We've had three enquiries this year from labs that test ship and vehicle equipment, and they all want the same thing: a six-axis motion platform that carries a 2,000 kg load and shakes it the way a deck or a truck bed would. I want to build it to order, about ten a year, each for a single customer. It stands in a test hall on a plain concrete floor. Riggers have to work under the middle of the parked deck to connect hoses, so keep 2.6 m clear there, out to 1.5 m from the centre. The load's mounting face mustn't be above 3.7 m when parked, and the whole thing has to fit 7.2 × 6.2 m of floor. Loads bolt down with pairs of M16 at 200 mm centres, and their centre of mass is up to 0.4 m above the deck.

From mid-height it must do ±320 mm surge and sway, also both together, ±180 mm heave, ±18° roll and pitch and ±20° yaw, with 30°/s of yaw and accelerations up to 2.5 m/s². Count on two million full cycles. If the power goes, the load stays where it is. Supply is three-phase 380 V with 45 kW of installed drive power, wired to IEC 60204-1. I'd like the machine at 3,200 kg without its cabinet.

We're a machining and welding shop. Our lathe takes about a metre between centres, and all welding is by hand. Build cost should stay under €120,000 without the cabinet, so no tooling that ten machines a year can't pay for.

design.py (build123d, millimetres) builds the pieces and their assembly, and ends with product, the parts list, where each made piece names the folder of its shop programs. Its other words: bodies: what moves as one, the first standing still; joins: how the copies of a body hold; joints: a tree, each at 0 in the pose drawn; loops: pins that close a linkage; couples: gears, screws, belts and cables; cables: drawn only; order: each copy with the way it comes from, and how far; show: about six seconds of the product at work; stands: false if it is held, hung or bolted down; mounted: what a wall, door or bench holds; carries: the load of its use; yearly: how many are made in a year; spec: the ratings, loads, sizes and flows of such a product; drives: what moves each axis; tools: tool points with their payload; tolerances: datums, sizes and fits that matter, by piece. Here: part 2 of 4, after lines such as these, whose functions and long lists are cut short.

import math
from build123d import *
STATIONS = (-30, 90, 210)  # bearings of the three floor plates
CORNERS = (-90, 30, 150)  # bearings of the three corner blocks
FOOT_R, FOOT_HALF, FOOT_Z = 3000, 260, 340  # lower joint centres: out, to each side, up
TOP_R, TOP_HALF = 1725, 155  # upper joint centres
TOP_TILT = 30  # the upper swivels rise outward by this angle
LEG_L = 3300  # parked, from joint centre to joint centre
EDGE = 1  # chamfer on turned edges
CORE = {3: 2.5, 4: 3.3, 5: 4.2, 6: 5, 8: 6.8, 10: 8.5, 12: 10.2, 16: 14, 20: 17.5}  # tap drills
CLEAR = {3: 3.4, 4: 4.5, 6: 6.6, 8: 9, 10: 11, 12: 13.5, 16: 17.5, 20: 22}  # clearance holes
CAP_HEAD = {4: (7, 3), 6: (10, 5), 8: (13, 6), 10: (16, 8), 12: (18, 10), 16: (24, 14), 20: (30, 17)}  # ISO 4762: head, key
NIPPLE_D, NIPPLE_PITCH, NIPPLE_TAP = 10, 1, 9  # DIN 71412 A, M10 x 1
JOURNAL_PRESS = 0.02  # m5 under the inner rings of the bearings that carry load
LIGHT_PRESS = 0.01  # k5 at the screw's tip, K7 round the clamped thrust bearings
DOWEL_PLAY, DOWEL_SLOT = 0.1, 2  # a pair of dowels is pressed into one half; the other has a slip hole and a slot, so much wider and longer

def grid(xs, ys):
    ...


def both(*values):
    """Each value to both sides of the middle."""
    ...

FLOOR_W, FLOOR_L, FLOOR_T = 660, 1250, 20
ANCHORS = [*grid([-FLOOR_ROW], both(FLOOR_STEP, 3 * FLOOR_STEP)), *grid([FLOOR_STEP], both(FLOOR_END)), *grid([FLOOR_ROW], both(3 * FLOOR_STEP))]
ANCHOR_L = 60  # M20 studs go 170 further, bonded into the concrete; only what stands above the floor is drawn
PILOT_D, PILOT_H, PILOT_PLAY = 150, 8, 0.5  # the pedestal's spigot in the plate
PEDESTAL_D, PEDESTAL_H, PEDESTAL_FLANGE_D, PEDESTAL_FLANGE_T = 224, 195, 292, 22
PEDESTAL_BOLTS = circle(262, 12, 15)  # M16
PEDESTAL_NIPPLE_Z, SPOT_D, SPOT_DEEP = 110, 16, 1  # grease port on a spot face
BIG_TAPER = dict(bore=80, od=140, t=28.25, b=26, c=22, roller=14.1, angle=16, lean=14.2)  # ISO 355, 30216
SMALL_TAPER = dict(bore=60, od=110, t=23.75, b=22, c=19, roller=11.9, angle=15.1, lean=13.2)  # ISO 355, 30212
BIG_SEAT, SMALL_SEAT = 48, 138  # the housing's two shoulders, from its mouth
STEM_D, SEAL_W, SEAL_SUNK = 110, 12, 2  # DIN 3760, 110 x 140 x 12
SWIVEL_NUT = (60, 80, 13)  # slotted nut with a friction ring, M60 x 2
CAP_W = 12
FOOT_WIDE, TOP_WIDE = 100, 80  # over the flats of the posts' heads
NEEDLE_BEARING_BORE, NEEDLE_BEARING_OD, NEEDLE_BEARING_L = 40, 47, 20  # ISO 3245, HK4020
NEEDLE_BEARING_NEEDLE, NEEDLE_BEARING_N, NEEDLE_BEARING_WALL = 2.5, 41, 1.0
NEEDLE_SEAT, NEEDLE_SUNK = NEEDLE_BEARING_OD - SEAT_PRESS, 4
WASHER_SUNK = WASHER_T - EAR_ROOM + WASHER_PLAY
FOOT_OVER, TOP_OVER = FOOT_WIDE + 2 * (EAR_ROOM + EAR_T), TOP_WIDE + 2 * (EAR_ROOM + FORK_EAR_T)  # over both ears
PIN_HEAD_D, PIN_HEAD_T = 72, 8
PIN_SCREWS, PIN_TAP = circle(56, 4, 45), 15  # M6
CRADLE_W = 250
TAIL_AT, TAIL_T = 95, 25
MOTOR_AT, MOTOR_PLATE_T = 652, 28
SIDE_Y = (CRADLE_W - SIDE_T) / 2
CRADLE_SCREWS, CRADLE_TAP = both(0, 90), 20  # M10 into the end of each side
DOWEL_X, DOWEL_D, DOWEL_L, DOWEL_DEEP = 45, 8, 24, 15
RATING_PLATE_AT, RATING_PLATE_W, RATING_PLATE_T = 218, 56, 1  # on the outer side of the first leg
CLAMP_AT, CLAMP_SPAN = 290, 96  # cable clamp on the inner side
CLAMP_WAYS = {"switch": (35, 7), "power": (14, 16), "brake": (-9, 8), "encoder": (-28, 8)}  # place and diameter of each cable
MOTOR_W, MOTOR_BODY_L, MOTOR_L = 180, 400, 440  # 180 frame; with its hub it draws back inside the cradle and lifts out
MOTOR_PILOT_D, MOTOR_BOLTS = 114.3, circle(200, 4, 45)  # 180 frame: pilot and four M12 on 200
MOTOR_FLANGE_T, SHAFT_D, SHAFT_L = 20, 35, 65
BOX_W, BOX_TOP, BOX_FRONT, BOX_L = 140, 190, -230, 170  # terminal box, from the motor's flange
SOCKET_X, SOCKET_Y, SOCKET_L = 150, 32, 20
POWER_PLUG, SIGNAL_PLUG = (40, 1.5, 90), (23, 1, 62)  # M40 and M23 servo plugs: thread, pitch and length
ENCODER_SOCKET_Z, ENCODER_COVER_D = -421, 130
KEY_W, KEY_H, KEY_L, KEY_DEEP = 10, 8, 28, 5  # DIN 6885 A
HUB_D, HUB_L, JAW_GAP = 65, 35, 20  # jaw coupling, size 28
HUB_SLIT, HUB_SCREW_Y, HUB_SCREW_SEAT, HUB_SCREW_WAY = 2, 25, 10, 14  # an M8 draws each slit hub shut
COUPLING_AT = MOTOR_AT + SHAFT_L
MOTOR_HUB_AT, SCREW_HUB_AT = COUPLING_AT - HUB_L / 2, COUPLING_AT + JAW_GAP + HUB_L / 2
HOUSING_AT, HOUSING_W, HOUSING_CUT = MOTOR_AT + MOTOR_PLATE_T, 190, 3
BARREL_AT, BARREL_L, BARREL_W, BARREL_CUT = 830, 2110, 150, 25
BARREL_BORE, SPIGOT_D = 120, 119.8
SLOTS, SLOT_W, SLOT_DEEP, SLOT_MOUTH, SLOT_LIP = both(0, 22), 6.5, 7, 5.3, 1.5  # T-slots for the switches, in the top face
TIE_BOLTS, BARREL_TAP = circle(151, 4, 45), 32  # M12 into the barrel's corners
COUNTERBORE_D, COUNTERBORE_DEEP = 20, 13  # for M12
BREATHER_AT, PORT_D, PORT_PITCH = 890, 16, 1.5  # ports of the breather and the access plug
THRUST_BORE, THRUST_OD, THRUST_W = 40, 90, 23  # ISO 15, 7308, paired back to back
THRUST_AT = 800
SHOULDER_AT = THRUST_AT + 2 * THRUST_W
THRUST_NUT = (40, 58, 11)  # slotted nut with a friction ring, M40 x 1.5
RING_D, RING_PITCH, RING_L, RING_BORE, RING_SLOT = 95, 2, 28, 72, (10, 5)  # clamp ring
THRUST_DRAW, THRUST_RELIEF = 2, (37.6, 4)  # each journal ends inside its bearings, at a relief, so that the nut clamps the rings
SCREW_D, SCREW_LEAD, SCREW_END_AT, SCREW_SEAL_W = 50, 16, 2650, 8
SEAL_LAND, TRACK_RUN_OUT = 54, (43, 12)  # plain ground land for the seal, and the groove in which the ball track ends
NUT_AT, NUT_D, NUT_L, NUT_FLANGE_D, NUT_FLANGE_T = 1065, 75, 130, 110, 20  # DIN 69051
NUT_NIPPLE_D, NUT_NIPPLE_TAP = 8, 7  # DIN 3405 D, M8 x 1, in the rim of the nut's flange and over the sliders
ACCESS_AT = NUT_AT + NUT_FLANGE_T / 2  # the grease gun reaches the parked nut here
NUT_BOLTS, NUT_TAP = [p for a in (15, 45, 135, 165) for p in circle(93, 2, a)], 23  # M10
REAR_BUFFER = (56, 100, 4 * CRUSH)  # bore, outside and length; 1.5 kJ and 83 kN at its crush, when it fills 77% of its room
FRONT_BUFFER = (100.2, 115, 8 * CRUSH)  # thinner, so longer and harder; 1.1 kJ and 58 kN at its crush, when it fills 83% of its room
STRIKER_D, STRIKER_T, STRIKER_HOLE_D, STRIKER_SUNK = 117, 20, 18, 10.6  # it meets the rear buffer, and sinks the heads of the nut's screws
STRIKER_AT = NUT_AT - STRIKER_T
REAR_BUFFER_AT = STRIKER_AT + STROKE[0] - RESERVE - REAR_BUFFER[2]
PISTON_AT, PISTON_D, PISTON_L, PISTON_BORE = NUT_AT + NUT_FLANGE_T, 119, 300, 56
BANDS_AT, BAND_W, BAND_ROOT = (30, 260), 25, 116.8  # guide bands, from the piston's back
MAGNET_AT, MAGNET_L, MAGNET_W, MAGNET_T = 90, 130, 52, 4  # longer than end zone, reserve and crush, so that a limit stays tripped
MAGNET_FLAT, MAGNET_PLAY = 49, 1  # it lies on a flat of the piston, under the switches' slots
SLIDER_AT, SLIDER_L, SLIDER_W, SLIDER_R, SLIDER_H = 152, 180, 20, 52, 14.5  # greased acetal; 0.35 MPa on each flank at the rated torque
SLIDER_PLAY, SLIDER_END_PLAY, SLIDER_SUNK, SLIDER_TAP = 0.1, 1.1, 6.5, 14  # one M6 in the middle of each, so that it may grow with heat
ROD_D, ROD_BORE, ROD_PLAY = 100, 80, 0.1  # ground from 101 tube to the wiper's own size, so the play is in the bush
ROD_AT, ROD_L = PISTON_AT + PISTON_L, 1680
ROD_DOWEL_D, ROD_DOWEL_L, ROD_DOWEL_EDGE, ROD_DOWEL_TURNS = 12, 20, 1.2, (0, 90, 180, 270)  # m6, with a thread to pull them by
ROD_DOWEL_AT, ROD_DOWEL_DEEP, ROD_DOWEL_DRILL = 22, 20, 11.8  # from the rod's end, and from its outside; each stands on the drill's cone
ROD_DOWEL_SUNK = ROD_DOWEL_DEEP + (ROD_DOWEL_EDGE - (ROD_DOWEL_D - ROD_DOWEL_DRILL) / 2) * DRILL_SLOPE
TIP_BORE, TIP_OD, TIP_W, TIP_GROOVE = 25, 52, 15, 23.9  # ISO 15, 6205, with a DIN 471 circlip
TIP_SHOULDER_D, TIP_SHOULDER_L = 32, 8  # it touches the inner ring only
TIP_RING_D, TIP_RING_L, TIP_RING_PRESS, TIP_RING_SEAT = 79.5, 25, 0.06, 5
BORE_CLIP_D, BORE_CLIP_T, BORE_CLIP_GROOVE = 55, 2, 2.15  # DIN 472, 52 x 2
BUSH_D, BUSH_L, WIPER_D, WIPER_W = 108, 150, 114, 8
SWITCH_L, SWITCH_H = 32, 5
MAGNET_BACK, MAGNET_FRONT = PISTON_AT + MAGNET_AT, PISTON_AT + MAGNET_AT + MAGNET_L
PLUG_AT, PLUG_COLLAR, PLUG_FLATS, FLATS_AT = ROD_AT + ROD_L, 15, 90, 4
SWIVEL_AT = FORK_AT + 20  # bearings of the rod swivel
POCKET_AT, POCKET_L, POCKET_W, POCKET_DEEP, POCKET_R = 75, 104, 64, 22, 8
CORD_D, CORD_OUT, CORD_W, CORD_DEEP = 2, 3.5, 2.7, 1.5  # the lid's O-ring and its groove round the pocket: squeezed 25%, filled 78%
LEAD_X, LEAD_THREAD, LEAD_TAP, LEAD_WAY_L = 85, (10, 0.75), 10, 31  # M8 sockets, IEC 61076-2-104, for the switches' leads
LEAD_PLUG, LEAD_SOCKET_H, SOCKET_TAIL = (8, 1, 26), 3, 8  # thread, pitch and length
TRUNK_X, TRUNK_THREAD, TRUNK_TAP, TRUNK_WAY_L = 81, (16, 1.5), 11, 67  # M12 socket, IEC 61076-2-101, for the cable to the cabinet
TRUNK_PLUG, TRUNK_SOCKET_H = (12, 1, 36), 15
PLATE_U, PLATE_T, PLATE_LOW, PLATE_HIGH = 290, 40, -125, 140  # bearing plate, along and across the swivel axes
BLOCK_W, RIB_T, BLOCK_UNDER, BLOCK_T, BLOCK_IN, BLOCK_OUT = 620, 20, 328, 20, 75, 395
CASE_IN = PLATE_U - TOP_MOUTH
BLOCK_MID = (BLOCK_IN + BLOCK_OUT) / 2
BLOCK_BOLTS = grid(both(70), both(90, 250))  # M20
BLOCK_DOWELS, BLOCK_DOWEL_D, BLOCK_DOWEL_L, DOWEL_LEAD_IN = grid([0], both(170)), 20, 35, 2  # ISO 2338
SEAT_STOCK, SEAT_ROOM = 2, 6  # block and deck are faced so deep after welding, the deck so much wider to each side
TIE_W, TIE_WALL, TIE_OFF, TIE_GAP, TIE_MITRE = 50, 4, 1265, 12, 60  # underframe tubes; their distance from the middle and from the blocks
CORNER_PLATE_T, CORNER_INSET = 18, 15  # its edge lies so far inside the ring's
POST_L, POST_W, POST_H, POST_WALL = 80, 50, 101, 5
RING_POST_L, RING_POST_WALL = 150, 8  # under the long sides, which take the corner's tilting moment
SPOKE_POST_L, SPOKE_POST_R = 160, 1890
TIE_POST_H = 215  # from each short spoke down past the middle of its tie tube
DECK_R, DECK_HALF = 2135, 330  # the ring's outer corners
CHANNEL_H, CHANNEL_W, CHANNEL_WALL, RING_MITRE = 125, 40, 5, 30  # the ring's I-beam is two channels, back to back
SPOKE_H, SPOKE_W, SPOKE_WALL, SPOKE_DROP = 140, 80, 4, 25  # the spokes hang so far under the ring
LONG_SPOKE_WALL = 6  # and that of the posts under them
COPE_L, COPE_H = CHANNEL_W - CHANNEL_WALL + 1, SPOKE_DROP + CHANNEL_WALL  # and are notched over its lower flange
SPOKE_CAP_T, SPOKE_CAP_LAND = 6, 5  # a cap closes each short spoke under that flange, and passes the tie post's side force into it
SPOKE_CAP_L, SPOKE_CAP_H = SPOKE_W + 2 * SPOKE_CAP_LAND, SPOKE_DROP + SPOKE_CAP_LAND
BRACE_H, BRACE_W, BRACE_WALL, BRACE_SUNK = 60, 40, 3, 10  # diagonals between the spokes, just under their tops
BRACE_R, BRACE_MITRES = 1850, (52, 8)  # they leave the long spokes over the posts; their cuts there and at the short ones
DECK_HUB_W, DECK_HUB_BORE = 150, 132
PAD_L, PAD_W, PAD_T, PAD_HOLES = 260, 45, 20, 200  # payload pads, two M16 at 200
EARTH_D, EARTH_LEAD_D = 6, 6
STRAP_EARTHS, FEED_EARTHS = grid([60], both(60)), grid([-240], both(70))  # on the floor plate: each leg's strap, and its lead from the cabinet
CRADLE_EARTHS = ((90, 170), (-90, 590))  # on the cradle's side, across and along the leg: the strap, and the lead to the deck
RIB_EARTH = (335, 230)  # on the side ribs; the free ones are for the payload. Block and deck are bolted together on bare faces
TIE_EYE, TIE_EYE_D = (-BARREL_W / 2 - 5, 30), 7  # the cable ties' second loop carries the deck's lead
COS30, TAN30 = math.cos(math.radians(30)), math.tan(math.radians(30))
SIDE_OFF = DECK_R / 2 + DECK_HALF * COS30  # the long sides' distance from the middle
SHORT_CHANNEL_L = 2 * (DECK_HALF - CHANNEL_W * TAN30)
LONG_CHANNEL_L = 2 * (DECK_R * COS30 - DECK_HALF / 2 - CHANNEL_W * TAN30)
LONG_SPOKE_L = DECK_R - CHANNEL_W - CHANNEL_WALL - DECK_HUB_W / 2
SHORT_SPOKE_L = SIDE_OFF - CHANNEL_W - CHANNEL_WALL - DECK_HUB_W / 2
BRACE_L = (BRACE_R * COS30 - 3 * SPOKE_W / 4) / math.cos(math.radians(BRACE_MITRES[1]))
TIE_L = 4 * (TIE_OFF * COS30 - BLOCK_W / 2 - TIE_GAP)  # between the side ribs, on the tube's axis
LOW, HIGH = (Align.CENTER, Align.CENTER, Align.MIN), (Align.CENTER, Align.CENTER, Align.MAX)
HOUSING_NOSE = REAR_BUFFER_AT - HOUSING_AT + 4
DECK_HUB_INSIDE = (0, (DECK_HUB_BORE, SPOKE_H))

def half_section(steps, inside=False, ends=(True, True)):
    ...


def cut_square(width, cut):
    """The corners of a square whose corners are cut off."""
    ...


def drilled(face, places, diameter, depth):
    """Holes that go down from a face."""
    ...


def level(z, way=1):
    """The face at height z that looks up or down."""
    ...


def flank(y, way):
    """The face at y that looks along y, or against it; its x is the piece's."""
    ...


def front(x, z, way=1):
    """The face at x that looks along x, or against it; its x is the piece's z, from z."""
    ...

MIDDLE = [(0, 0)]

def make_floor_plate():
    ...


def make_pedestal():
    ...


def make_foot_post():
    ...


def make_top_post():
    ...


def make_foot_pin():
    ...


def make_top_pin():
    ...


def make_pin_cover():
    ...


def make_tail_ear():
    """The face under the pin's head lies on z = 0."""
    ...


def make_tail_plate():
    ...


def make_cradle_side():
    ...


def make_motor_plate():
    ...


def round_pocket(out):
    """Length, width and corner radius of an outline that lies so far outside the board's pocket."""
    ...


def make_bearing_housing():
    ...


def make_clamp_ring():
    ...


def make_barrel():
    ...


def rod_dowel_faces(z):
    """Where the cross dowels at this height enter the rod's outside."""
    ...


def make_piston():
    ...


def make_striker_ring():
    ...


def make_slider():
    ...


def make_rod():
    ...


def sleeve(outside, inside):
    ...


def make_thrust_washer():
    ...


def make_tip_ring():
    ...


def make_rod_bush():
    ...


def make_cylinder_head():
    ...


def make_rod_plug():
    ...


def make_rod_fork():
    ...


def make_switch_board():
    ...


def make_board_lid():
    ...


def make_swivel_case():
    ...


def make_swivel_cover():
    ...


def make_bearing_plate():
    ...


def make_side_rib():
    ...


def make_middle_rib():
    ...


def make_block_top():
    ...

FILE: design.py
def hollow_bar(width, height, wall, length):
    with BuildPart() as bar:
        with BuildSketch():
            RectangleRounded(width, height, 2 * wall)
            RectangleRounded(width - 2 * wall, height - 2 * wall, wall, mode=Mode.SUBTRACT)
        extrude(amount=length)
    return bar.part


def mitred_bar(width, height, wall, length, mitres):
    """A hollow bar about its middle, longer toward +x; length is that of its axis."""
    with BuildPart() as bar:
        with BuildSketch():
            RectangleRounded(width, height, 2 * wall)
            RectangleRounded(width - 2 * wall, height - 2 * wall, wall, mode=Mode.SUBTRACT)
        extrude(amount=length / 2 + 2 * width, both=True)
        for way, mitre in zip((-1, 1), mitres):
            split(bisect_by=Plane((0, 0, way * length / 2), z_dir=(math.tan(math.radians(mitre)), 0, -way)))
    return bar.part


def make_tie_tube():
    return mitred_bar(TIE_W, TIE_W, TIE_WALL, TIE_L, (TIE_MITRE, TIE_MITRE))


# ---------------------------------------------------------------- pieces of the deck
CORNER_SIDE = [(out - BLOCK_MID, (SIDE_OFF - CORNER_INSET - (TOP_R + out) / 2) / COS30) for out in (BLOCK_OUT, BLOCK_IN)]  # under a long side of the ring
CORNER_PLATE = CORNER_SIDE + [(x, -y) for x, y in CORNER_SIDE[::-1]]


def make_corner_plate():
    with BuildPart() as plate:
        with BuildSketch():
            Polygon(*CORNER_PLATE, align=None)
        extrude(amount=CORNER_PLATE_T)
        Box(BLOCK_OUT - BLOCK_IN, BLOCK_W + 2 * SEAT_ROOM, SEAT_STOCK, align=LOW, mode=Mode.SUBTRACT)  # the block's seat
        drilled(level(CORNER_PLATE_T), BLOCK_BOLTS, CLEAR[20], CORNER_PLATE_T)
        with BuildSketch():  # the dowels' slip hole and slot
            with Locations(BLOCK_DOWELS[0]):
                Circle((BLOCK_DOWEL_D + DOWEL_PLAY) / 2)
            with Locations(BLOCK_DOWELS[1]):
                SlotOverall(BLOCK_DOWEL_D + DOWEL_SLOT, BLOCK_DOWEL_D + DOWEL_PLAY, rotation=90)
        extrude(amount=CORNER_PLATE_T, mode=Mode.SUBTRACT)
        chamfer(plate.edges(Select.LAST).group_by(Axis.Z)[0], DOWEL_LEAD_IN)
    return plate.part


def make_deck_post():
    return hollow_bar(POST_L, POST_W, POST_WALL, POST_H)


def make_ring_post():
    return hollow_bar(RING_POST_L, POST_W, RING_POST_WALL, POST_H)


def make_spoke_post():
    return hollow_bar(SPOKE_POST_L, SPOKE_W, LONG_SPOKE_WALL, POST_H - SPOKE_DROP)


def make_tie_post():
    return hollow_bar(POST_L, POST_W, POST_WALL, TIE_POST_H)


def channel(length, mitre):
    """A channel of the ring, mitred at both ends; length is that of its back."""
    with BuildPart() as bar:
        with BuildSketch():
            Rectangle(CHANNEL_H, CHANNEL_W, align=(Align.CENTER, Align.MIN))
            with Locations((0, CHANNEL_WALL)):
                Rectangle(CHANNEL_H - 2 * CHANNEL_WALL, CHANNEL_W, align=(Align.CENTER, Align.MIN), mode=Mode.SUBTRACT)
        extrude(amount=length / 2 + CHANNEL_W, both=True)
        for way in (1, -1):
            split(bisect_by=Plane((0, 0, way * length / 2), z_dir=(0, math.tan(math.radians(mitre)), -way)))
    return bar.part


def make_long_outer_channel():
    return channel(LONG_CHANNEL_L, RING_MITRE)


def make_short_outer_channel():
    return channel(SHORT_CHANNEL_L, RING_MITRE)


def make_long_inner_channel():
    return channel(LONG_CHANNEL_L, -RING_MITRE)


def make_short_inner_channel():
    return channel(SHORT_CHANNEL_L, -RING_MITRE)


def spoke(length, wall):
    tube = hollow_bar(SPOKE_H, SPOKE_W, wall, length)
    with BuildPart() as bar:
        add(tube)
        with Locations((-SPOKE_H / 2, 0, length)):
            Box(2 * COPE_H, SPOKE_W, COPE_L, align=HIGH, mode=Mode.SUBTRACT)
    return bar.part


def make_long_spoke():
    return spoke(LONG_SPOKE_L, LONG_SPOKE_WALL)


def make_short_spoke():
    return spoke(SHORT_SPOKE_L, SPOKE_WALL)


def make_spoke_cap():
    """Its inner face lies on x = 0, and its top on z = 0."""
    with BuildPart() as cap:
        Box(SPOKE_CAP_T, SPOKE_CAP_L, SPOKE_CAP_H, align=(Align.MIN, Align.CENTER, Align.MAX))
    return cap.part


def make_deck_brace():
    return mitred_bar(BRACE_W, BRACE_H, BRACE_WALL, BRACE_L, BRACE_MITRES)


def make_deck_hub():
    with BuildPart() as hub:
        with BuildSketch():
            RegularPolygon(DECK_HUB_W / 2, 6, major_radius=False)
        extrude(amount=SPOKE_H)
        revolve(half_section(DECK_HUB_INSIDE, inside=True), Axis.Z, mode=Mode.SUBTRACT)
    return hub.part


def make_payload_pad():
    with BuildPart() as pad:
        Box(PAD_L, PAD_W, PAD_T, align=LOW)
        drilled(level(PAD_T), grid(both(PAD_HOLES / 2), [0]), 16, PAD_T)
    return pad.part


# ---------------------------------------------------------------- bought parts
def make_cap_screw(size, length):
    head, key = CAP_HEAD[size]
    with BuildPart() as screw:
        Cylinder(head / 2, size, align=LOW)
        Cylinder(size / 2, length, align=HIGH)
        with BuildSketch(level(size)):
            RegularPolygon(key / 2, 6, major_radius=False)
        extrude(amount=-0.55 * size, mode=Mode.SUBTRACT)
    return screw.part


def make_round_head_screw(size, length, head, high):
    with BuildPart() as screw:
        Cone(head / 2, 0.3 * head, high, align=LOW)
        Cylinder(size / 2, length, align=HIGH)
    return screw.part


def make_plain(diameter, length, bore=0, align=LOW):
    """A stud, dowel, washer or band."""
    with BuildPart() as body:
        Cylinder(diameter / 2, length, align=align)
        if bore:
            Cylinder(bore / 2, length, align=align, mode=Mode.SUBTRACT)
    return body.part


def make_block_dowel():
    with BuildPart() as dowel:
        Cylinder(BLOCK_DOWEL_D / 2, BLOCK_DOWEL_L, align=LOW)
        chamfer(dowel.edges().filter_by(GeomType.CIRCLE), DOWEL_LEAD_IN)
    return dowel.part


def make_rod_dowel():
    with BuildPart() as dowel:
        Cylinder(ROD_DOWEL_D / 2, ROD_DOWEL_L, align=LOW)
        chamfer(dowel.edges().filter_by(GeomType.CIRCLE), ROD_DOWEL_EDGE)
        drilled(level(ROD_DOWEL_L), MIDDLE, CORE[6], ROD_DOWEL_L / 2)
    return dowel.part


def make_ring(bore, outside, width):
    """A ring with broken edges."""
    return sleeve((0, (outside, width)), (0, (bore, width)))


def make_anchor_nut():
    with BuildPart() as nut:
        with BuildSketch():
            RegularPolygon(15, 6, major_radius=False)
            Circle(10, mode=Mode.SUBTRACT)
        extrude(amount=18)
    return nut.part


def make_grease_nipple():
    with BuildPart() as nipple:
        Cylinder(NIPPLE_D / 2, 5.5, align=HIGH)
        chamfer(nipple.edges().group_by(Axis.Z)[0], 0.6)
        with BuildSketch():
            RegularPolygon(5.5, 6, major_radius=False, rotation=30)
        extrude(amount=3)
        with BuildSketch(Plane.XZ):
            Polygon((0, 3), (3, 3), (2.45, 4.4), (2.45, 5.8), (3.25, 6.8), (3.25, 7.9), (1.6, 10.5), (0, 10.5), align=None)
        revolve(axis=Axis.Z)
        drilled(level(10.5), MIDDLE, 2, 0.5)
        drilled(level(3), MIDDLE, 2.5, 8.5)
    return nipple.part


def make_screw_plug(thread, reach, collar, high, hollow):
    """A screw plug or a flush grease nipple."""
    with BuildPart() as plug:
        Cylinder(thread / 2, reach, align=HIGH)
        Cylinder(collar / 2, high, align=LOW)
        with BuildSketch(level(high)):
            RegularPolygon(hollow / 2, 6, major_radius=False)
        extrude(amount=-0.9 * hollow, mode=Mode.SUBTRACT)
    return plug.part


def make_lid_seal():
    """The O-ring as it lies in its groove, before the lid squeezes it."""
    with BuildPart() as seal:
        with BuildSketch(mode=Mode.PRIVATE) as outline:
            RectangleRounded(*round_pocket(CORD_OUT))
        path = outline.sketch.wire()
        with BuildSketch(Plane(path @ 0, z_dir=path % 0)):
            Circle(CORD_D / 2)
        sweep(path=path)
    return seal.part


def make_fitting(thread, reach, across, dome, high):
    """A breather or a socket with pins: thread, hexagon and dome."""
    with BuildPart() as fitting:
        Cylinder(thread / 2, reach, align=HIGH)
        with BuildSketch():
            RegularPolygon(across / 2, 6, major_radius=False)
        extrude(amount=3.5)
        Cylinder(dome / 2, high, align=LOW)
        chamfer(fitting.edges().sort_by(Axis.Z)[-1], dome / 6)
    return fitting.part


def make_lead_socket():
    with BuildPart() as socket:
        Cylinder(LEAD_THREAD[0] / 2, SOCKET_TAIL, align=HIGH)
        with BuildSketch():
            RegularPolygon(6.5, 6, major_radius=False)
        extrude(amount=LEAD_SOCKET_H)
        drilled(level(LEAD_SOCKET_H), MIDDLE, LEAD_PLUG[0], 7)
    return socket.part


def make_lead_plug():
    """Its screw goes 6.5 mm into the socket."""
    with BuildPart() as plug:
        revolve(half_section((-6.5, (LEAD_PLUG[0], 0), (11, 8), (9, LEAD_PLUG[2]))), Axis.Z)
    return plug.part


def taper_apex(size):
    """Where the cones of a taper roller bearing meet on its axis."""
    middle = size["t"] - 0.53 * size["b"]
    pitch = 0.2525 * (size["bore"] + size["od"]) - 0.5
    return middle - pitch / math.tan(math.radians(size["lean"]))


def make_taper_cup(size):
    apex = taper_apex(size)
    slope = math.tan(math.radians(size["angle"]))
    with BuildPart() as cup:
        revolve(half_section((0, (size["od"], size["c"]))), Axis.Z)
        Cone(0.04 - apex * slope, 0.04 + (size["c"] - apex) * slope, size["c"], align=LOW, mode=Mode.SUBTRACT)
    return cup.part


def make_taper_cone(size):
    """The inner ring, with its rollers as one band."""
    apex = taper_apex(size)
    outer, inner = [math.tan(math.radians(a)) for a in (size["angle"], 2 * size["lean"] - size["angle"])]
    r, t, b = size["bore"] / 2, size["t"], size["b"]
    low, high = t - 0.87 * b, t - 0.19 * b
    rib_low, rib_high = (low - apex) * inner + 0.15 * size["roller"], (high - apex) * inner + 0.35 * size["roller"]
    lift = 0.2 * size["roller"]
    with BuildPart() as cone:
        with BuildSketch(Plane.XZ):
            Polygon((r, t - b), (rib_low, t - b), (rib_low, low + lift / 2), ((low - lift / 2 - apex) * outer, low - lift / 2), ((high - lift / 2 - apex) * outer, high - lift / 2),
                    (rib_high, high + lift / 4), (rib_high, t), (r + 2, t), (r, t - 2), align=None)
        revolve(axis=Axis.Z)
    return cone.part


def make_needle_bearing_cup():
    with BuildPart() as cup:
        Cylinder(NEEDLE_BEARING_OD / 2, NEEDLE_BEARING_L)
        fillet(cup.edges().filter_by(GeomType.CIRCLE), 0.8 * NEEDLE_BEARING_WALL)  # drawn and rolled over
        Cylinder(NEEDLE_BEARING_OD / 2 - NEEDLE_BEARING_WALL, NEEDLE_BEARING_L - 2 * NEEDLE_BEARING_WALL, mode=Mode.SUBTRACT)
        Cylinder(NEEDLE_BEARING_BORE / 2 + 0.2 * NEEDLE_BEARING_NEEDLE, NEEDLE_BEARING_L, mode=Mode.SUBTRACT)  # the lips keep the cage in
    return Pos(0, 0, NEEDLE_BEARING_L / 2) * cup.part


def make_needle_bearing_needles():
    middle, room = (NEEDLE_BEARING_BORE + NEEDLE_BEARING_NEEDLE) / 2, NEEDLE_BEARING_L - 2 * NEEDLE_BEARING_WALL
    with BuildPart() as needles:
        Cylinder(middle + 0.25 * NEEDLE_BEARING_NEEDLE, room - 0.2)  # the cage
        Cylinder(middle - 0.2 * NEEDLE_BEARING_NEEDLE, room, mode=Mode.SUBTRACT)
        with PolarLocations(middle, NEEDLE_BEARING_N):
            Cylinder(NEEDLE_BEARING_NEEDLE / 2 - 0.01, room - 0.4 * NEEDLE_BEARING_NEEDLE - 0.6)
    return Pos(0, 0, NEEDLE_BEARING_L / 2) * needles.part


def make_ball_race(bore, outside, width, ball, outer):
    """One ring of a ball bearing; the inner ring carries the balls as one band."""
    pitch, mid = (bore + outside) / 4, width / 2
    land, top = pitch + 0.3 * ball, pitch + 0.5 * ball
    if outer:
        corners = [(land, 0), (outside / 2 - EDGE, 0), (outside / 2, EDGE), (outside / 2, width - EDGE), (outside / 2 - EDGE, width), (land, width),
                   (land, mid + 0.4 * ball + 0.05), (top + 0.04, mid + 0.2 * ball), (top + 0.04, mid - 0.2 * ball), (land, mid - 0.4 * ball - 0.05)]
    else:
        side = [(bore / 2, EDGE), (bore / 2 + EDGE, 0), (pitch - 0.3 * ball, 0), (pitch - 0.3 * ball, mid - 0.5 * ball), (pitch + 0.2 * ball, mid - 0.5 * ball), (top, mid - 0.2 * ball)]
        corners = side + [(r, width - z) for r, z in side[::-1]]
    with BuildPart() as ring:
        with BuildSketch(Plane.XZ):
            Polygon(*corners, align=None)
        revolve(axis=Axis.Z)
    return ring.part


def make_lip_seal(bore, outside, width):
    """The air side lies on z = 0."""
    r, R = bore / 2, outside / 2
    with BuildPart() as seal:
        with BuildSketch(Plane.XZ):
            Polygon((r + 1, 0), (R, 0), (R, width - 1), (R - 1, width), (R - 2.5, width), (R - 2.5, 2.5), (r + 3, 2.5), (r + 3, width - 1), (r + 1, width - 1), (r, width - 3), align=None)
        revolve(axis=Axis.Z)
    return seal.part


def make_end_cap():
    with BuildPart() as cap:
        Cylinder(SMALL_TAPER["od"] / 2, CAP_W, align=LOW)
        drilled(level(CAP_W), MIDDLE, SMALL_TAPER["od"] - 6, CAP_W - 3)
    return cap.part


def make_lock_nut(thread, outside, width):
    with BuildPart() as nut:
        Cylinder(outside / 2, width, align=LOW)
        drilled(level(width), MIDDLE, thread, width)
        with PolarLocations(outside / 2, 4):
            Box(6, 7, width, align=LOW, mode=Mode.SUBTRACT)
    return nut.part


def make_key():
    with BuildPart() as key:
        with BuildSketch():
            SlotOverall(KEY_L, KEY_W)
        extrude(amount=KEY_H)
    return key.part


def keyway(z):
    """The seat of a key in a 35 mm shaft, DIN 6885."""
    return front(SHAFT_D / 2 - KEY_DEEP, z)


def make_coupling_hub():
    """The jaws stand on z = 0, the hub lies below."""
    with BuildPart() as hub:
        Cylinder(HUB_D / 2, HUB_L, align=HIGH)
        with PolarLocations(HUB_D / 2 - 8, 4, 22.5):
            Box(14, 8, JAW_GAP - 2.5, align=LOW)
        drilled(level(0), MIDDLE, SHAFT_D, HUB_L)
        Box(SHAFT_D / 2 - KEY_DEEP + KEY_H + 0.3, KEY_W, HUB_L, align=(Align.MIN, Align.CENTER, Align.MAX), mode=Mode.SUBTRACT)
        Box(HUB_SLIT, HUB_D / 2, HUB_L, align=(Align.CENTER, Align.MAX, Align.MAX), mode=Mode.SUBTRACT)
        for diameter, depth in ((HUB_SCREW_WAY - 0.5, HUB_D / 2 - HUB_SCREW_SEAT), (CLEAR[8], HUB_D / 2), (8, HUB_D)):
            drilled(front(-HUB_D / 2, -HUB_L / 2, -1), [(0, -HUB_SCREW_Y)], diameter, depth)
    return hub.part


def make_coupling_spider():
    with BuildPart() as spider:
        Cylinder(HUB_D / 2 - 1, JAW_GAP, align=LOW)
        drilled(level(JAW_GAP), MIDDLE, 24, JAW_GAP)
        with PolarLocations(HUB_D / 2 - 7, 8, 22.5):
            Box(16, 8, JAW_GAP, align=LOW, mode=Mode.SUBTRACT)
    return spider.part


STATOR_Z, STATOR_L, STATOR_D, ROTOR_D = -60, 210, 160, 98
BRAKE_Z, BRAKE_L, BRAKE_D = -315, 75, 150
DISCS_AT, DISC_D, DISC_T, DISC_PLAY = (8, 18), 120, 5, 0.2  # two friction discs, from the brake's face
ENCODER_L, ENCODER_D = 32, 58


def make_servo_motor():
    """Frame, end shields, encoder cover and terminal box; the flange's face lies on z = 0."""
    with BuildPart() as motor:
        with BuildSketch():
            Polygon(*cut_square(MOTOR_W, 8), align=None)
        extrude(amount=-MOTOR_FLANGE_T)
        with BuildSketch():
            Polygon(*cut_square(MOTOR_W, 55), align=None)
        extrude(amount=-MOTOR_BODY_L)
        Cylinder(MOTOR_PILOT_D / 2 - 0.01, 3.2, align=LOW)
        Cylinder(ENCODER_COVER_D / 2, MOTOR_L, align=HIGH)
        drilled(level(0), MOTOR_BOLTS, CLEAR[12], MOTOR_FLANGE_T)
        for z in (STATOR_Z + 25, BRAKE_Z + 15):  # seams of the end shields
            with BuildSketch(level(z)):
                Rectangle(2 * MOTOR_W, 2 * MOTOR_W)
                Polygon(*cut_square(MOTOR_W - 3, 54), align=None, mode=Mode.SUBTRACT)
            extrude(amount=2, mode=Mode.SUBTRACT)
        box = front(MOTOR_W / 2 - 2, BOX_FRONT - BOX_L / 2)
        high = BOX_TOP - MOTOR_W / 2 + 2
        with BuildSketch(box):
            RectangleRounded(BOX_L, BOX_W, 10)
        extrude(amount=high - 12)
        with BuildSketch(box.offset(high - 12)):  # its lid
            RectangleRounded(BOX_L + 4, BOX_W + 4, 12)
        extrude(amount=12)
        with Locations(box.offset(high)), GridLocations(BOX_L - 22, BOX_W - 22, 2, 2):
            Cylinder(4.5, 3, align=LOW)
        for y, plug in ((SOCKET_Y, POWER_PLUG), (-SOCKET_Y, SIGNAL_PLUG)):  # sockets: power and brake
            with Locations((SOCKET_X, y, BOX_FRONT)):
                Cylinder(plug[0] / 2, SOCKET_L, align=LOW)
        with Locations(front(ENCODER_COVER_D / 2 - 3, ENCODER_SOCKET_Z)):  # socket: encoder
            Cylinder(SIGNAL_PLUG[0] / 2, SOCKET_L + 3, align=LOW)
        drilled(level(STATOR_Z + 40), MIDDLE, STATOR_D, STATOR_L + 80)
        drilled(level(BRAKE_Z), MIDDLE, BRAKE_D + 6, BRAKE_L + 5)
        drilled(level(-MOTOR_BODY_L), MIDDLE, ENCODER_COVER_D - 12, MOTOR_L - MOTOR_BODY_L - 6)
        drilled(level(3.2), MIDDLE, 40.05, MOTOR_BODY_L + 10)
    return motor.part


def make_motor_stator():
    with BuildPart() as stator:
        Cylinder(STATOR_D / 2, STATOR_L, align=HIGH)
        with Locations((0, 0, 30)):  # end windings
            Cylinder(STATOR_D / 2 - 8, STATOR_L + 60, align=HIGH)
        drilled(level(30), MIDDLE, ROTOR_D + 2, STATOR_L + 60)
    return stator.part


def make_motor_rotor():
    discs = [step for z in DISCS_AT[::-1] for step in ((40, BRAKE_Z - z - DISC_T), (DISC_D, BRAKE_Z - z))]
    with BuildPart() as rotor:
        revolve(half_section((-MOTOR_BODY_L - ENCODER_L + 4, (12, 4 - MOTOR_BODY_L), *discs, (40, STATOR_Z - STATOR_L),
                              (ROTOR_D, STATOR_Z), (40, 3), (SHAFT_D, SHAFT_L))), Axis.Z)
        with BuildSketch(keyway(SHAFT_L - HUB_L / 2)):
            SlotOverall(KEY_L, KEY_W)
        extrude(amount=KEY_H, mode=Mode.SUBTRACT)
    return rotor.part

def make_motor_brake():
    """Magnet body, armature and middle plate round the friction discs, which turn with the rotor."""
    with BuildPart() as brake:
        Cylinder(BRAKE_D / 2, BRAKE_L, align=HIGH)
        for z in DISCS_AT:
            drilled(level(DISC_PLAY - z), MIDDLE, DISC_D + 4, DISC_T + 2 * DISC_PLAY)
        drilled(level(0), MIDDLE, 50, BRAKE_L)
    return brake.part


def make_motor_encoder():
    with BuildPart() as encoder:
        Cylinder(ENCODER_D / 2, ENCODER_L, align=HIGH)
        drilled(level(0), MIDDLE, 12.2, ENCODER_L - 3)
    return encoder.part


def make_cable_plug(thread, length):
    """Its coupling nut goes 10 mm over the socket."""
    with BuildPart() as plug:
        revolve(half_section((-10, (thread + 5, 14), (thread + 2, length - 16), (thread - 1, length))), Axis.Z)
        drilled(level(0), MIDDLE, thread, 10)
    return plug.part


SCREW_THREAD_END = THRUST_DRAW - THRUST_RELIEF[1] - 2 * THRUST_W
TRACK_L = SCREW_END_AT - TIP_SHOULDER_L - SHOULDER_AT - SEAL_LAND - TRACK_RUN_OUT[1]


def make_ball_screw():
    """The shoulder that seats on the thrust bearings lies on z = 0."""
    start, long = COUPLING_AT + JAW_GAP - SHOULDER_AT, SCREW_END_AT - SHOULDER_AT
    with BuildPart() as screw:
        revolve(half_section((start, (SHAFT_D, start + HUB_L), (THRUST_NUT[0], SCREW_THREAD_END), (THRUST_RELIEF[0], THRUST_DRAW - 2 * THRUST_W),
                              (THRUST_BORE + JOURNAL_PRESS, 0), (SCREW_D, SEAL_LAND), (TRACK_RUN_OUT[0], SEAL_LAND + TRACK_RUN_OUT[1]),
                              (SCREW_D, long - TIP_SHOULDER_L), (TIP_SHOULDER_D, long), (TIP_BORE + LIGHT_PRESS, long + TIP_W),
                              (TIP_GROOVE, long + TIP_W + 1.3), (TIP_BORE, long + TIP_W + 4))), Axis.Z)
        with BuildSketch(keyway(start + HUB_L / 2)):
            SlotOverall(KEY_L, KEY_W)
        extrude(amount=KEY_H, mode=Mode.SUBTRACT)
    return screw.part


def make_ball_nut():
    with BuildPart() as nut:
        revolve(half_section((0, (NUT_FLANGE_D, NUT_FLANGE_T), (NUT_D - 0.02, NUT_L))), Axis.Z)
        Box(NUT_FLANGE_D, 85, NUT_L, align=LOW, mode=Mode.INTERSECT)
        drilled(level(NUT_FLANGE_T), NUT_BOLTS, CLEAR[10], NUT_FLANGE_T)
        drilled(level(NUT_L), MIDDLE, SCREW_D + 0.1, NUT_L)
        drilled(front(-NUT_FLANGE_D / 2, ACCESS_AT - NUT_AT, -1), MIDDLE, NUT_NIPPLE_D, NUT_NIPPLE_TAP + 1)
    return nut.part


def make_circlip(bore, outside, thick):
    with BuildPart() as clip:
        Cylinder(outside / 2, thick, align=LOW)
        drilled(level(thick), MIDDLE, bore, thick)
        Box(outside / 8, outside, thick, align=(Align.CENTER, Align.MAX, Align.MIN), mode=Mode.SUBTRACT)
    return clip.part


SWITCH_SCREW_AT, SWITCH_SCREW_L = 11, 6


def make_travel_switch():
    """Its set screw lifts it against the lips of the slot."""
    with BuildPart() as switch:
        Box(SWITCH_H, SLOT_W - 0.2, SWITCH_L, align=(Align.MAX, Align.CENTER, Align.CENTER))
        drilled(front(0, SWITCH_SCREW_AT), MIDDLE, 3, SWITCH_H)
    return switch.part


def make_magnet_band():
    with BuildPart() as band:
        Box(MAGNET_L, MAGNET_W, MAGNET_T, align=LOW)
    return band.part


def make_cable_tie():
    with BuildPart() as tie:
        with BuildSketch():
            Polygon(*cut_square(BARREL_W + 3, BARREL_CUT + 0.9), align=None)
            with Locations(TIE_EYE):
                Rectangle(TIE_EYE_D + 3, TIE_EYE_D + 3)
                Circle(TIE_EYE_D / 2, mode=Mode.SUBTRACT)
            Polygon(*cut_square(BARREL_W, BARREL_CUT), align=None, mode=Mode.SUBTRACT)
        extrude(amount=7.6)
    return tie.part


CLAMP_H = 26


def make_cable_clamp():
    with BuildPart() as clamp:
        Box(25, CLAMP_SPAN + 18, CLAMP_H, align=LOW)
        drilled(level(CLAMP_H), grid([0], both(CLAMP_SPAN / 2)), CLEAR[6], CLAMP_H)
        for place, diameter in CLAMP_WAYS.values():
            with Locations((0, place, CLAMP_H / 2)):
                Cylinder(diameter / 2, 25, rotation=(0, 90, 0), mode=Mode.SUBTRACT)
    return clamp.part


HOOD_L, HOOD_W, HOOD_H, HOOD_GLAND = 70, 110, 44, 22
HOOD_WAYS = {"power": -38, "brake": -13, "encoder": 6, "switch": 25, "earth": 44}


def make_base_connector():
    """A modular heavy-duty plug, lying on the floor, with a gland for each of a leg's five cables."""
    with BuildPart() as hood:
        Box(HOOD_L, HOOD_W, HOOD_H, align=LOW)
        fillet(hood.edges().filter_by(Axis.X), 8)
        for kind, y in HOOD_WAYS.items():
            with Locations(front(HOOD_L / 2, HOOD_H / 2)), Locations((0, -y)):
                Cylinder(14 if kind == "power" else 9, HOOD_GLAND, align=LOW)
    return hood.part


LUG_W, LUG_T, LUG_PALM, LUG_NECK, LUG_END, LUG_TUBE, LUG_BORE = 12, 2, 9, 15, 24, 6.8, 4.8  # palm, neck and tube end so far from the screw
EARTH_L, EARTH_HEX, EARTH_HEAD_H, EARTH_FLANGE_D, EARTH_FLANGE_T = 16, 10, 6.6, 14.2, 1.1  # DIN 6921


def make_earth_lug():
    """A ring terminal; its lead leaves along x."""
    with BuildPart() as lug:
        with BuildSketch():
            Circle(LUG_W / 2)
            Rectangle(LUG_PALM, LUG_W, align=(Align.MIN, Align.CENTER))
            Circle(CLEAR[EARTH_D] / 2, mode=Mode.SUBTRACT)
        extrude(amount=LUG_T)
        with BuildSketch(front(LUG_PALM, LUG_T / 2)):  # the flat palm opens into the tube
            RectangleRounded(LUG_T, LUG_W, 0.4 * LUG_T)
        with BuildSketch(front(LUG_NECK, LUG_TUBE / 2)) as tube:
            RectangleRounded(LUG_TUBE, LUG_TUBE, 0.45 * LUG_TUBE)
        loft()
        extrude(tube.sketch, amount=LUG_END - LUG_NECK)
        drilled(front(LUG_END, LUG_TUBE / 2), MIDDLE, LUG_BORE, LUG_END - LUG_NECK)
    return lug.part


def make_earth_screw():
    with BuildPart() as screw:
        with BuildSketch():
            RegularPolygon(EARTH_HEX / 2, 6, major_radius=False)
        extrude(amount=EARTH_HEAD_H)
        Cylinder(EARTH_FLANGE_D / 2, EARTH_FLANGE_T, align=LOW)
        Cylinder(EARTH_D / 2, EARTH_L, align=HIGH)
    return screw.part


def make_rating_plate():
    with BuildPart() as plate:
        with BuildSketch():
            RectangleRounded(RATING_PLATE_W, RATING_PLATE_W, 3)
        extrude(amount=RATING_PLATE_T)
    return plate.part


# ---------------------------------------------------------------- places
UP = Vector(0, 0, 1)
FLIP = Rot(180, 0, 0)


def up(z):
    return Pos(0, 0, z)


def turned(angle):
    return Rot(0, 0, angle)


def frame(origin, z_dir, y_dir):
    return Plane(origin, x_dir=y_dir.cross(z_dir), z_dir=z_dir).location


def way_of(place, x=0, y=0, z=1):
    """A direction of a place, in the product."""
    return (place * Pos(x, y, z)).position - place.position


def point_of(place, x=0, y=0, z=0):
    return (place * Pos(x, y, z)).position


SPAN = (point_of(turned(60), TOP_R, -TOP_HALF) - Vector(FOOT_R, FOOT_HALF)).length  # a leg's length in plan
TOP_Z = FOOT_Z + math.sqrt(LEG_L**2 - SPAN**2)
BLOCK_Z = TOP_Z + BLOCK_UNDER + BLOCK_T
CORNER_Z = BLOCK_Z - SEAT_STOCK  # the corner plates' underside
DECK_Z = CORNER_Z + CORNER_PLATE_T + POST_H  # the ring's underside
SPOKE_Z = DECK_Z - SPOKE_DROP
PAD_Z = SPOKE_Z + SPOKE_H

FLOORS = [turned(a) * Pos(FOOT_R, 0, 0) for a in STATIONS]
BLOCKS = [turned(a) * Pos(TOP_R, 0, TOP_Z) for a in CORNERS]
PLATES = [block * Rot(0, -90 - TOP_TILT, 0) * up(-PLATE_U) for block in BLOCKS]
SIDES, PEDESTALS, LEGS, FOOT_POSTS, TOP_POSTS, FORKS, CASES = [], [], [], [], [], [], []
for floor, station in zip(FLOORS, STATIONS):
    for side in (-1, 1):
        case = PLATES[[(a - station - 60 * side) % 360 for a in CORNERS].index(0)] * Pos(0, -side * TOP_HALF, 0)
        foot, top = point_of(floor, 0, side * FOOT_HALF, FOOT_Z), point_of(case, 0, 0, PLATE_U)
        along = (top - foot).normalized()
        foot_pin, top_pin = along.cross(UP).normalized(), (side * along.cross(way_of(case))).normalized()
        SIDES.append(side)
        PEDESTALS.append(floor * Pos(0, side * FOOT_HALF, FLOOR_T))
        LEGS.append(frame(foot, along, foot_pin))
        FOOT_POSTS.append(frame(foot, UP, foot_pin))
        TOP_POSTS.append(frame(top, way_of(case), top_pin))
        FORKS.append(frame(top, along, top_pin))
        CASES.append(case)
MOUTHS = [p * up(PEDESTAL_H) for p in PEDESTALS] + [c * up(CASE_IN) for c in CASES]  # six lower, then six upper swivels
HEADS = [(p, FOOT_WIDE, FOOT_OVER) for p in FOOT_POSTS] + [(p, TOP_WIDE, TOP_OVER) for p in TOP_POSTS]
YOKES = [(p, FOOT_OVER) for p in LEGS] + [(p, TOP_OVER) for p in FORKS]
THRUSTS = [leg * up(THRUST_AT) for leg in LEGS] + [leg * up(SWIVEL_AT) for leg in LEGS]  # six of the screws, then six of the rod swivels
POCKETS = [leg * front(HOUSING_W / 2, HOUSING_AT + POCKET_AT).location for leg in LEGS]
CLAMPS = [leg * frame(Vector(0, -side * CRADLE_W / 2, CLAMP_AT), Vector(0, -side, 0), UP) for leg, side in zip(LEGS, SIDES)]
PLUGS = [[leg * Pos(SOCKET_X, y, MOTOR_AT + BOX_FRONT + SOCKET_L) for y in (SOCKET_Y, -SOCKET_Y)] + [leg * front(ENCODER_COVER_D / 2 + SOCKET_L, MOTOR_AT + ENCODER_SOCKET_Z).location] for leg in LEGS]
HUBS = [up(COUPLING_AT), up(COUPLING_AT + JAW_GAP) * FLIP]  # in a leg: the motor's, then the screw's
ROD_DOWELS = rod_dowel_faces(ROD_AT + ROD_DOWEL_AT) + rod_dowel_faces(PLUG_AT - ROD_DOWEL_AT)  # in a leg: the piston's, then the plug's
TRUNKS = [leg * Pos(TRUNK_X, 0, HOUSING_AT + POCKET_AT) * flank(HOUSING_W / 2, 1).location for leg in LEGS]
CORNER_PLATES = [turned(a) * Pos(TOP_R + BLOCK_MID, 0, CORNER_Z) for a in CORNERS]
BRACE = Pos(BRACE_R, SPOKE_W / 2, 0) * turned(BRACE_MITRES[0]) * Rot(-90, 0, 0) * up(BRACE_L / 2)  # beside a long spoke
SHORT_WEBS = [turned(a) * Pos(DECK_R - CHANNEL_W, 0, DECK_Z + CHANNEL_H / 2) for a in CORNERS]
LONG_WEBS = [turned(a) * Pos(SIDE_OFF - CHANNEL_W, 0, DECK_Z + CHANNEL_H / 2) for a in STATIONS]
GATHER, GATHER_ANGLE, HOOD_STEP = (-2750, 300), -28, 125  # where the floor cables meet
HOODS = [Pos(*GATHER) * turned(GATHER_ANGLE) * Pos(0, HOOD_STEP * (row - 2.5), 0) for row in (2, 3, 4, 5, 0, 1)]
DECK_LEAD_LEG, DECK_LEAD_CORNER = 4, 2  # the deck's earth lead goes up a leg near the connectors, away from the riggers' way in


def cradle_earth(k, point, way):
    """An earth point on the side of cradle k that faces the middle; its lead leaves along the leg, or against it."""
    x, at = CRADLE_EARTHS[point]
    return LEGS[k] * Plane((x, -SIDES[k] * CRADLE_W / 2, at), x_dir=(0, 0, way), z_dir=(0, -SIDES[k], 0)).location


FEED_LUGS = [floor * Pos(x, y, FLOOR_T) * turned(180) for floor in FLOORS for x, y in FEED_EARTHS]
STRAP_LUGS = [floor * Pos(x, y, FLOOR_T) for floor in FLOORS for x, y in STRAP_EARTHS]
CRADLE_LUGS = [cradle_earth(k, 0, -1) for k in range(6)]
DECK_LUGS = [cradle_earth(DECK_LEAD_LEG, 1, 1), BLOCKS[DECK_LEAD_CORNER] * Plane((RIB_EARTH[0], BLOCK_W / 2, RIB_EARTH[1]), x_dir=(0, 0, -1), z_dir=(0, 1, 0)).location]
EARTHS = [*(("base", at) for at in FEED_LUGS + STRAP_LUGS), *((f"cylinder {k + 1}", at) for k, at in enumerate(CRADLE_LUGS)),
          *zip((f"cylinder {DECK_LEAD_LEG + 1}", "platform"), DECK_LUGS)]  # body and place


def on(y, way):
    return flank(y, way).location


def spread(place, spots):
    return [place * Pos(x, y, 0) for x, y in spots]


LYING = Plane((0, 0, 0), x_dir=(0, 0, 1), z_dir=(1, 0, 0)).location  # a bar along x, its first size upright
ACROSS = Plane((0, 0, 0), x_dir=(0, 0, 1), z_dir=(0, 1, 0)).location  # a channel along y, open toward x
UPRIGHT = Rot(90, 0, 0)  # a plate that stands in the plane of x and z

if __name__ == "__main__":
    floor_plate, pedestal, foot_post, top_post = make_floor_plate(), make_pedestal(), make_foot_post(), make_top_post()
    foot_pin, top_pin, pin_cover = make_foot_pin(), make_top_pin(), make_pin_cover()
    tail_ear, tail_plate, cradle_side, motor_plate = make_tail_ear(), make_tail_plate(), make_cradle_side(), make_motor_plate()
    bearing_housing, clamp_ring, barrel, piston, slider = make_bearing_housing(), make_clamp_ring(), make_barrel(), make_piston(), make_slider()
    rod, tip_ring, rod_bush, cylinder_head, rod_plug, rod_fork = make_rod(), make_tip_ring(), make_rod_bush(), make_cylinder_head(), make_rod_plug(), make_rod_fork()
    striker_ring, switch_board, board_lid, lid_seal = make_striker_ring(), make_switch_board(), make_board_lid(), make_lid_seal()
    swivel_case, swivel_cover, bearing_plate, block_top = make_swivel_case(), make_swivel_cover(), make_bearing_plate(), make_block_top()
    side_rib, middle_rib, tie_tube, corner_plate, deck_post = make_side_rib(), make_middle_rib(), make_tie_tube(), make_corner_plate(), make_deck_post()
    long_outer, short_outer, long_inner, short_inner = make_long_outer_channel(), make_short_outer_channel(), make_long_inner_channel(), make_short_inner_channel()
    long_spoke, short_spoke, spoke_post, tie_post, deck_brace = make_long_spoke(), make_short_spoke(), make_spoke_post(), make_tie_post(), make_deck_brace()
    deck_hub, payload_pad, ring_post, spoke_cap = make_deck_hub(), make_payload_pad(), make_ring_post(), make_spoke_cap()
    m6x20, m6x40, m8x25, m10x45, m10x50, m12x45 = [make_cap_screw(*size) for size in ((6, 20), (6, 40), (8, 25), (10, 45), (10, 50), (12, 45))]
    m12x70, m12x190, m16x40, m20x40 = [make_cap_screw(*size) for size in ((12, 70), (12, 190), (16, 40), (20, 40))]
    lid_screw, board_screw = make_round_head_screw(4, 12, 7.6, 2.2), make_round_head_screw(3, 6, 5.6, 2.4)
    anchor, m20_washer, anchor_nut = make_plain(20, ANCHOR_L, align=HIGH), make_plain(37, 3, 21), make_anchor_nut()
    dowel, block_dowel, switch_screw = make_plain(DOWEL_D, DOWEL_L), make_block_dowel(), make_plain(3, SWITCH_SCREW_L, align=HIGH)
    rod_dowel, earth_lug, earth_screw, rating_plate = make_rod_dowel(), make_earth_lug(), make_earth_screw(), make_rating_plate()
    big_cup, big_cone, small_cup, small_cone = make_taper_cup(BIG_TAPER), make_taper_cone(BIG_TAPER), make_taper_cup(SMALL_TAPER), make_taper_cone(SMALL_TAPER)
    swivel_seal, end_cap, swivel_nut = make_lip_seal(STEM_D, BIG_TAPER["od"], SEAL_W), make_end_cap(), make_lock_nut(*SWIVEL_NUT)
    needle_cup, needles, thrust_washer = make_needle_bearing_cup(), make_needle_bearing_needles(), make_thrust_washer()
    thrust_outer, thrust_inner = [make_ball_race(THRUST_BORE, THRUST_OD, THRUST_W, 15, outer) for outer in (True, False)]
    tip_outer, tip_inner = [make_ball_race(TIP_BORE, TIP_OD, TIP_W, 8, outer) for outer in (True, False)]
    thrust_nut, thrust_seal = make_lock_nut(*THRUST_NUT), make_lip_seal(SCREW_D, RING_BORE, SCREW_SEAL_W)
    circlip, bore_clip = make_circlip(TIP_GROOVE, TIP_GROOVE + 7, 1.2), make_circlip(BORE_CLIP_D - 9, BORE_CLIP_D, BORE_CLIP_T)
    servo_motor, stator, rotor, brake, encoder = make_servo_motor(), make_motor_stator(), make_motor_rotor(), make_motor_brake(), make_motor_encoder()
    key, hub, spider, ball_screw, ball_nut = make_key(), make_coupling_hub(), make_coupling_spider(), make_ball_screw(), make_ball_nut()
    rear_buffer, front_buffer = make_ring(*REAR_BUFFER), make_ring(*FRONT_BUFFER)
    guide_band, magnet_band = make_plain(BARREL_BORE - 0.2, BAND_W, BAND_ROOT), make_magnet_band()
    wiper = make_lip_seal(ROD_D, WIPER_D, WIPER_W)
    nipple, breather = make_grease_nipple(), make_fitting(PORT_D, 8, 22, 20, 18)
    access_plug, nut_nipple = make_screw_plug(PORT_D, 12, 21, 3, 8), make_screw_plug(NUT_NIPPLE_D, 6.5, 10, 3, 3)
    lead_socket, lead_plug, trunk_socket = make_lead_socket(), make_lead_plug(), make_fitting(TRUNK_THREAD[0], SOCKET_TAIL, 18, TRUNK_PLUG[0], TRUNK_SOCKET_H)
    travel_switch, cable_tie, cable_clamp, base_connector = make_travel_switch(), make_cable_tie(), make_cable_clamp(), make_base_connector()
    power_plug, brake_plug, signal_plug, trunk_plug = [make_cable_plug(size, length) for size, _, length in (POWER_PLUG, SIGNAL_PLUG, SIGNAL_PLUG, TRUNK_PLUG)]

    assembly = Compound(children=[
        *[at * floor_plate for at in FLOORS],  # Floor plate
        *[at * anchor for floor in FLOORS for at in spread(floor * up(ANCHOR_L), ANCHORS)],  # Anchor stud
        *[at * m20_washer for floor in FLOORS for at in spread(floor * up(FLOOR_T), ANCHORS)],  # Anchor washer
        *[at * anchor_nut for floor in FLOORS for at in spread(floor * up(FLOOR_T + 3), ANCHORS)],  # Anchor nut
        *[at * pedestal for at in PEDESTALS],  # Pedestal
        *[at * m16x40 for p in PEDESTALS for at in spread(p * up(PEDESTAL_FLANGE_T), PEDESTAL_BOLTS)],  # Pedestal screw
        *[p * up(1 - PILOT_H) * end_cap for p in PEDESTALS],  # Sealing cap
        *[p * front(SPOT_DEEP - PEDESTAL_D / 2, PEDESTAL_NIPPLE_Z, -1).location * nipple for p in PEDESTALS],  # Pedestal nipple
        *[at * foot_post for at in FOOT_POSTS],  # Foot post
        *[at * top_post for at in TOP_POSTS],  # Top post
        *[m * up(-SEAL_SUNK - SEAL_W) * swivel_seal for m in MOUTHS],  # Swivel seal
        *[m * up(-BIG_SEAT) * big_cup for m in MOUTHS],  # Large bearing outer ring
        *[m * up(-BIG_SEAT) * big_cone for m in MOUTHS],  # Large bearing inner ring
        *[m * up(-SMALL_SEAT) * FLIP * small_cup for m in MOUTHS],  # Small bearing outer ring
        *[m * up(-SMALL_SEAT) * FLIP * small_cone for m in MOUTHS],  # Small bearing inner ring
        *[m * up(-SMALL_SEAT - SMALL_TAPER["t"]) * FLIP * swivel_nut for m in MOUTHS],  # Swivel lock nut
        *[p * on(way * (wide / 2 - NEEDLE_SUNK - NEEDLE_BEARING_L), way) * needle_cup for p, wide, _ in HEADS for way in (1, -1)],  # Needle bearing cup
        *[p * on(way * (wide / 2 - NEEDLE_SUNK - NEEDLE_BEARING_L), way) * needles for p, wide, _ in HEADS for way in (1, -1)],  # Needle bearing needles
        *[p * on(way * (wide / 2 - WASHER_SUNK), way) * thrust_washer for p, wide, _ in HEADS for way in (1, -1)],  # Thrust washer
        *[leg * on(FOOT_OVER / 2, 1) * foot_pin for leg in LEGS],  # Foot pin
        *[fork * on(TOP_OVER / 2, 1) * top_pin for fork in FORKS],  # Top pin
        *[p * on(-over / 2, -1) * pin_cover for p, over in YOKES],  # Pin cover
        *[at * m6x20 for p, over in YOKES for way in (1, -1) for at in spread(p * on(way * (over / 2 + PIN_HEAD_T), way), PIN_SCREWS)],  # Pin screw
        *[p * on(over / 2 + PIN_HEAD_T, 1) * nipple for p, over in YOKES],  # Pin nipple
        *[leg * turned(a) * UPRIGHT * up(FOOT_OVER / 2) * tail_ear for leg in LEGS for a in (180, 0)],  # Tail ear
        *[leg * up(TAIL_AT) * tail_plate for leg in LEGS],  # Tail plate
        *[leg * Pos(0, y, TAIL_AT + TAIL_T) * UPRIGHT * cradle_side for leg in LEGS for y in both(SIDE_Y)],  # Cradle side
        *[leg * up(MOTOR_AT) * motor_plate for leg in LEGS],  # Motor plate
        *[at * m10x45 for leg in LEGS for at in spread(leg * up(HOUSING_AT), grid(CRADLE_SCREWS, both(SIDE_Y)))],  # Cradle screw
        *[at * dowel for leg in LEGS for at in spread(leg * up(MOTOR_AT - DOWEL_L / 2), grid([DOWEL_X], both(SIDE_Y)))],  # Cradle dowel
        *[at * cable_clamp for at in CLAMPS],  # Cable clamp
        *[at * m6x40 for clamp in CLAMPS for at in spread(clamp * up(CLAMP_H), grid([0], both(CLAMP_SPAN / 2)))],  # Clamp screw
        *[leg * up(MOTOR_AT) * servo_motor for leg in LEGS],  # Servo motor
        *[leg * up(MOTOR_AT + STATOR_Z) * stator for leg in LEGS],  # Motor stator
        *[leg * up(MOTOR_AT) * rotor for leg in LEGS],  # Motor rotor
        *[leg * up(MOTOR_AT + BRAKE_Z) * brake for leg in LEGS],  # Motor brake
        *[leg * up(MOTOR_AT - MOTOR_BODY_L) * encoder for leg in LEGS],  # Motor encoder
        *[at * m12x45 for leg in LEGS for at in spread(leg * up(MOTOR_AT - MOTOR_FLANGE_T) * FLIP, MOTOR_BOLTS)],  # Motor screw
        *[plugs[0] * power_plug for plugs in PLUGS],  # Power plug
        *[plugs[1] * brake_plug for plugs in PLUGS],  # Brake plug
        *[plugs[2] * signal_plug for plugs in PLUGS],  # Signal plug
        *[leg * keyway(z).location * key for leg in LEGS for z in (MOTOR_HUB_AT, SCREW_HUB_AT)],  # Shaft key
        *[leg * at * hub for leg in LEGS for at in HUBS],  # Coupling hub
        *[leg * at * Pos(0, -HUB_SCREW_Y, 0) * front(-HUB_SCREW_SEAT, -HUB_L / 2, -1).location * m8x25 for leg in LEGS for at in HUBS],  # Hub screw
        *[leg * up(COUPLING_AT) * spider for leg in LEGS],  # Coupling spider
        *[leg * up(HOUSING_AT) * bearing_housing for leg in LEGS],  # Bearing housing
        *[at * m12x190 for leg in LEGS for at in spread(leg * up(MOTOR_AT + COUNTERBORE_DEEP) * FLIP, TIE_BOLTS)],  # Tie screw
        *[t * up(z) * thrust_outer for t in THRUSTS for z in (0, THRUST_W)],  # Thrust bearing outer ring
        *[t * up(z) * thrust_inner for t in THRUSTS for z in (0, THRUST_W)],  # Thrust bearing inner ring
        *[t * up(-RING_L) * clamp_ring for t in THRUSTS],  # Clamp ring
        *[leg * up(THRUST_AT) * FLIP * thrust_nut for leg in LEGS],  # Screw lock nut
        *[leg * up(SWIVEL_AT + 2 * THRUST_W) * thrust_nut for leg in LEGS],  # Rod lock nut
        *[leg * up(HOUSING_AT + HOUSING_NOSE - 15) * FLIP * thrust_seal for leg in LEGS],  # Screw seal
        *[leg * up(SWIVEL_AT - RING_L + 10) * thrust_seal for leg in LEGS],  # Fork seal
        *[leg * up(SHOULDER_AT) * ball_screw for leg in LEGS],  # Ball screw
        *[leg * up(NUT_AT) * ball_nut for leg in LEGS],  # Ball nut
        *[leg * up(STRIKER_AT) * striker_ring for leg in LEGS],  # Striker ring
        *[at * m10x50 for leg in LEGS for at in spread(leg * up(STRIKER_AT + STRIKER_SUNK) * FLIP, NUT_BOLTS)],  # Nut screw
        *[leg * front(-NUT_FLANGE_D / 2, ACCESS_AT, -1).location * nut_nipple for leg in LEGS],  # Nut nipple
        *[leg * up(PISTON_AT) * piston for leg in LEGS],  # Piston
        *[leg * up(PISTON_AT + z) * guide_band for leg in LEGS for z in BANDS_AT],  # Guide band
        *[leg * front(MAGNET_FLAT, MAGNET_BACK + MAGNET_L / 2).location * magnet_band for leg in LEGS],  # Magnet band
        *[leg * up(PISTON_AT + SLIDER_AT) * on(way * SLIDER_R, way) * turned(90) * slider for leg in LEGS for way in (1, -1)],  # Slider
        *[leg * up(PISTON_AT + SLIDER_AT) * on(way * (SLIDER_R + SLIDER_H - SLIDER_SUNK), way) * m6x20 for leg in LEGS for way in (1, -1)],  # Slider screw
        *[leg * up(REAR_BUFFER_AT) * rear_buffer for leg in LEGS],  # Rear buffer
        *[leg * up(ROD_AT) * front_buffer for leg in LEGS],  # Front buffer
        *[leg * up(SCREW_END_AT) * tip_inner for leg in LEGS],  # Tip bearing inner ring
        *[leg * up(SCREW_END_AT) * tip_outer for leg in LEGS],  # Tip bearing outer ring
        *[leg * up(SCREW_END_AT - TIP_RING_SEAT) * tip_ring for leg in LEGS],  # Tip ring
        *[leg * up(SCREW_END_AT - BORE_CLIP_T) * bore_clip for leg in LEGS],  # Tip ring circlip
        *[leg * up(SCREW_END_AT + TIP_W) * circlip for leg in LEGS],  # Tip circlip
        *[leg * up(ROD_AT) * rod for leg in LEGS],  # Rod
        *[leg * face * up(-ROD_DOWEL_SUNK) * rod_dowel for leg in LEGS for face in ROD_DOWELS],  # Rod dowel
        *[leg * up(BARREL_AT) * barrel for leg in LEGS],  # Barrel
        *[leg * front(-BARREL_W / 2, BREATHER_AT, -1).location * breather for leg in LEGS],  # Breather
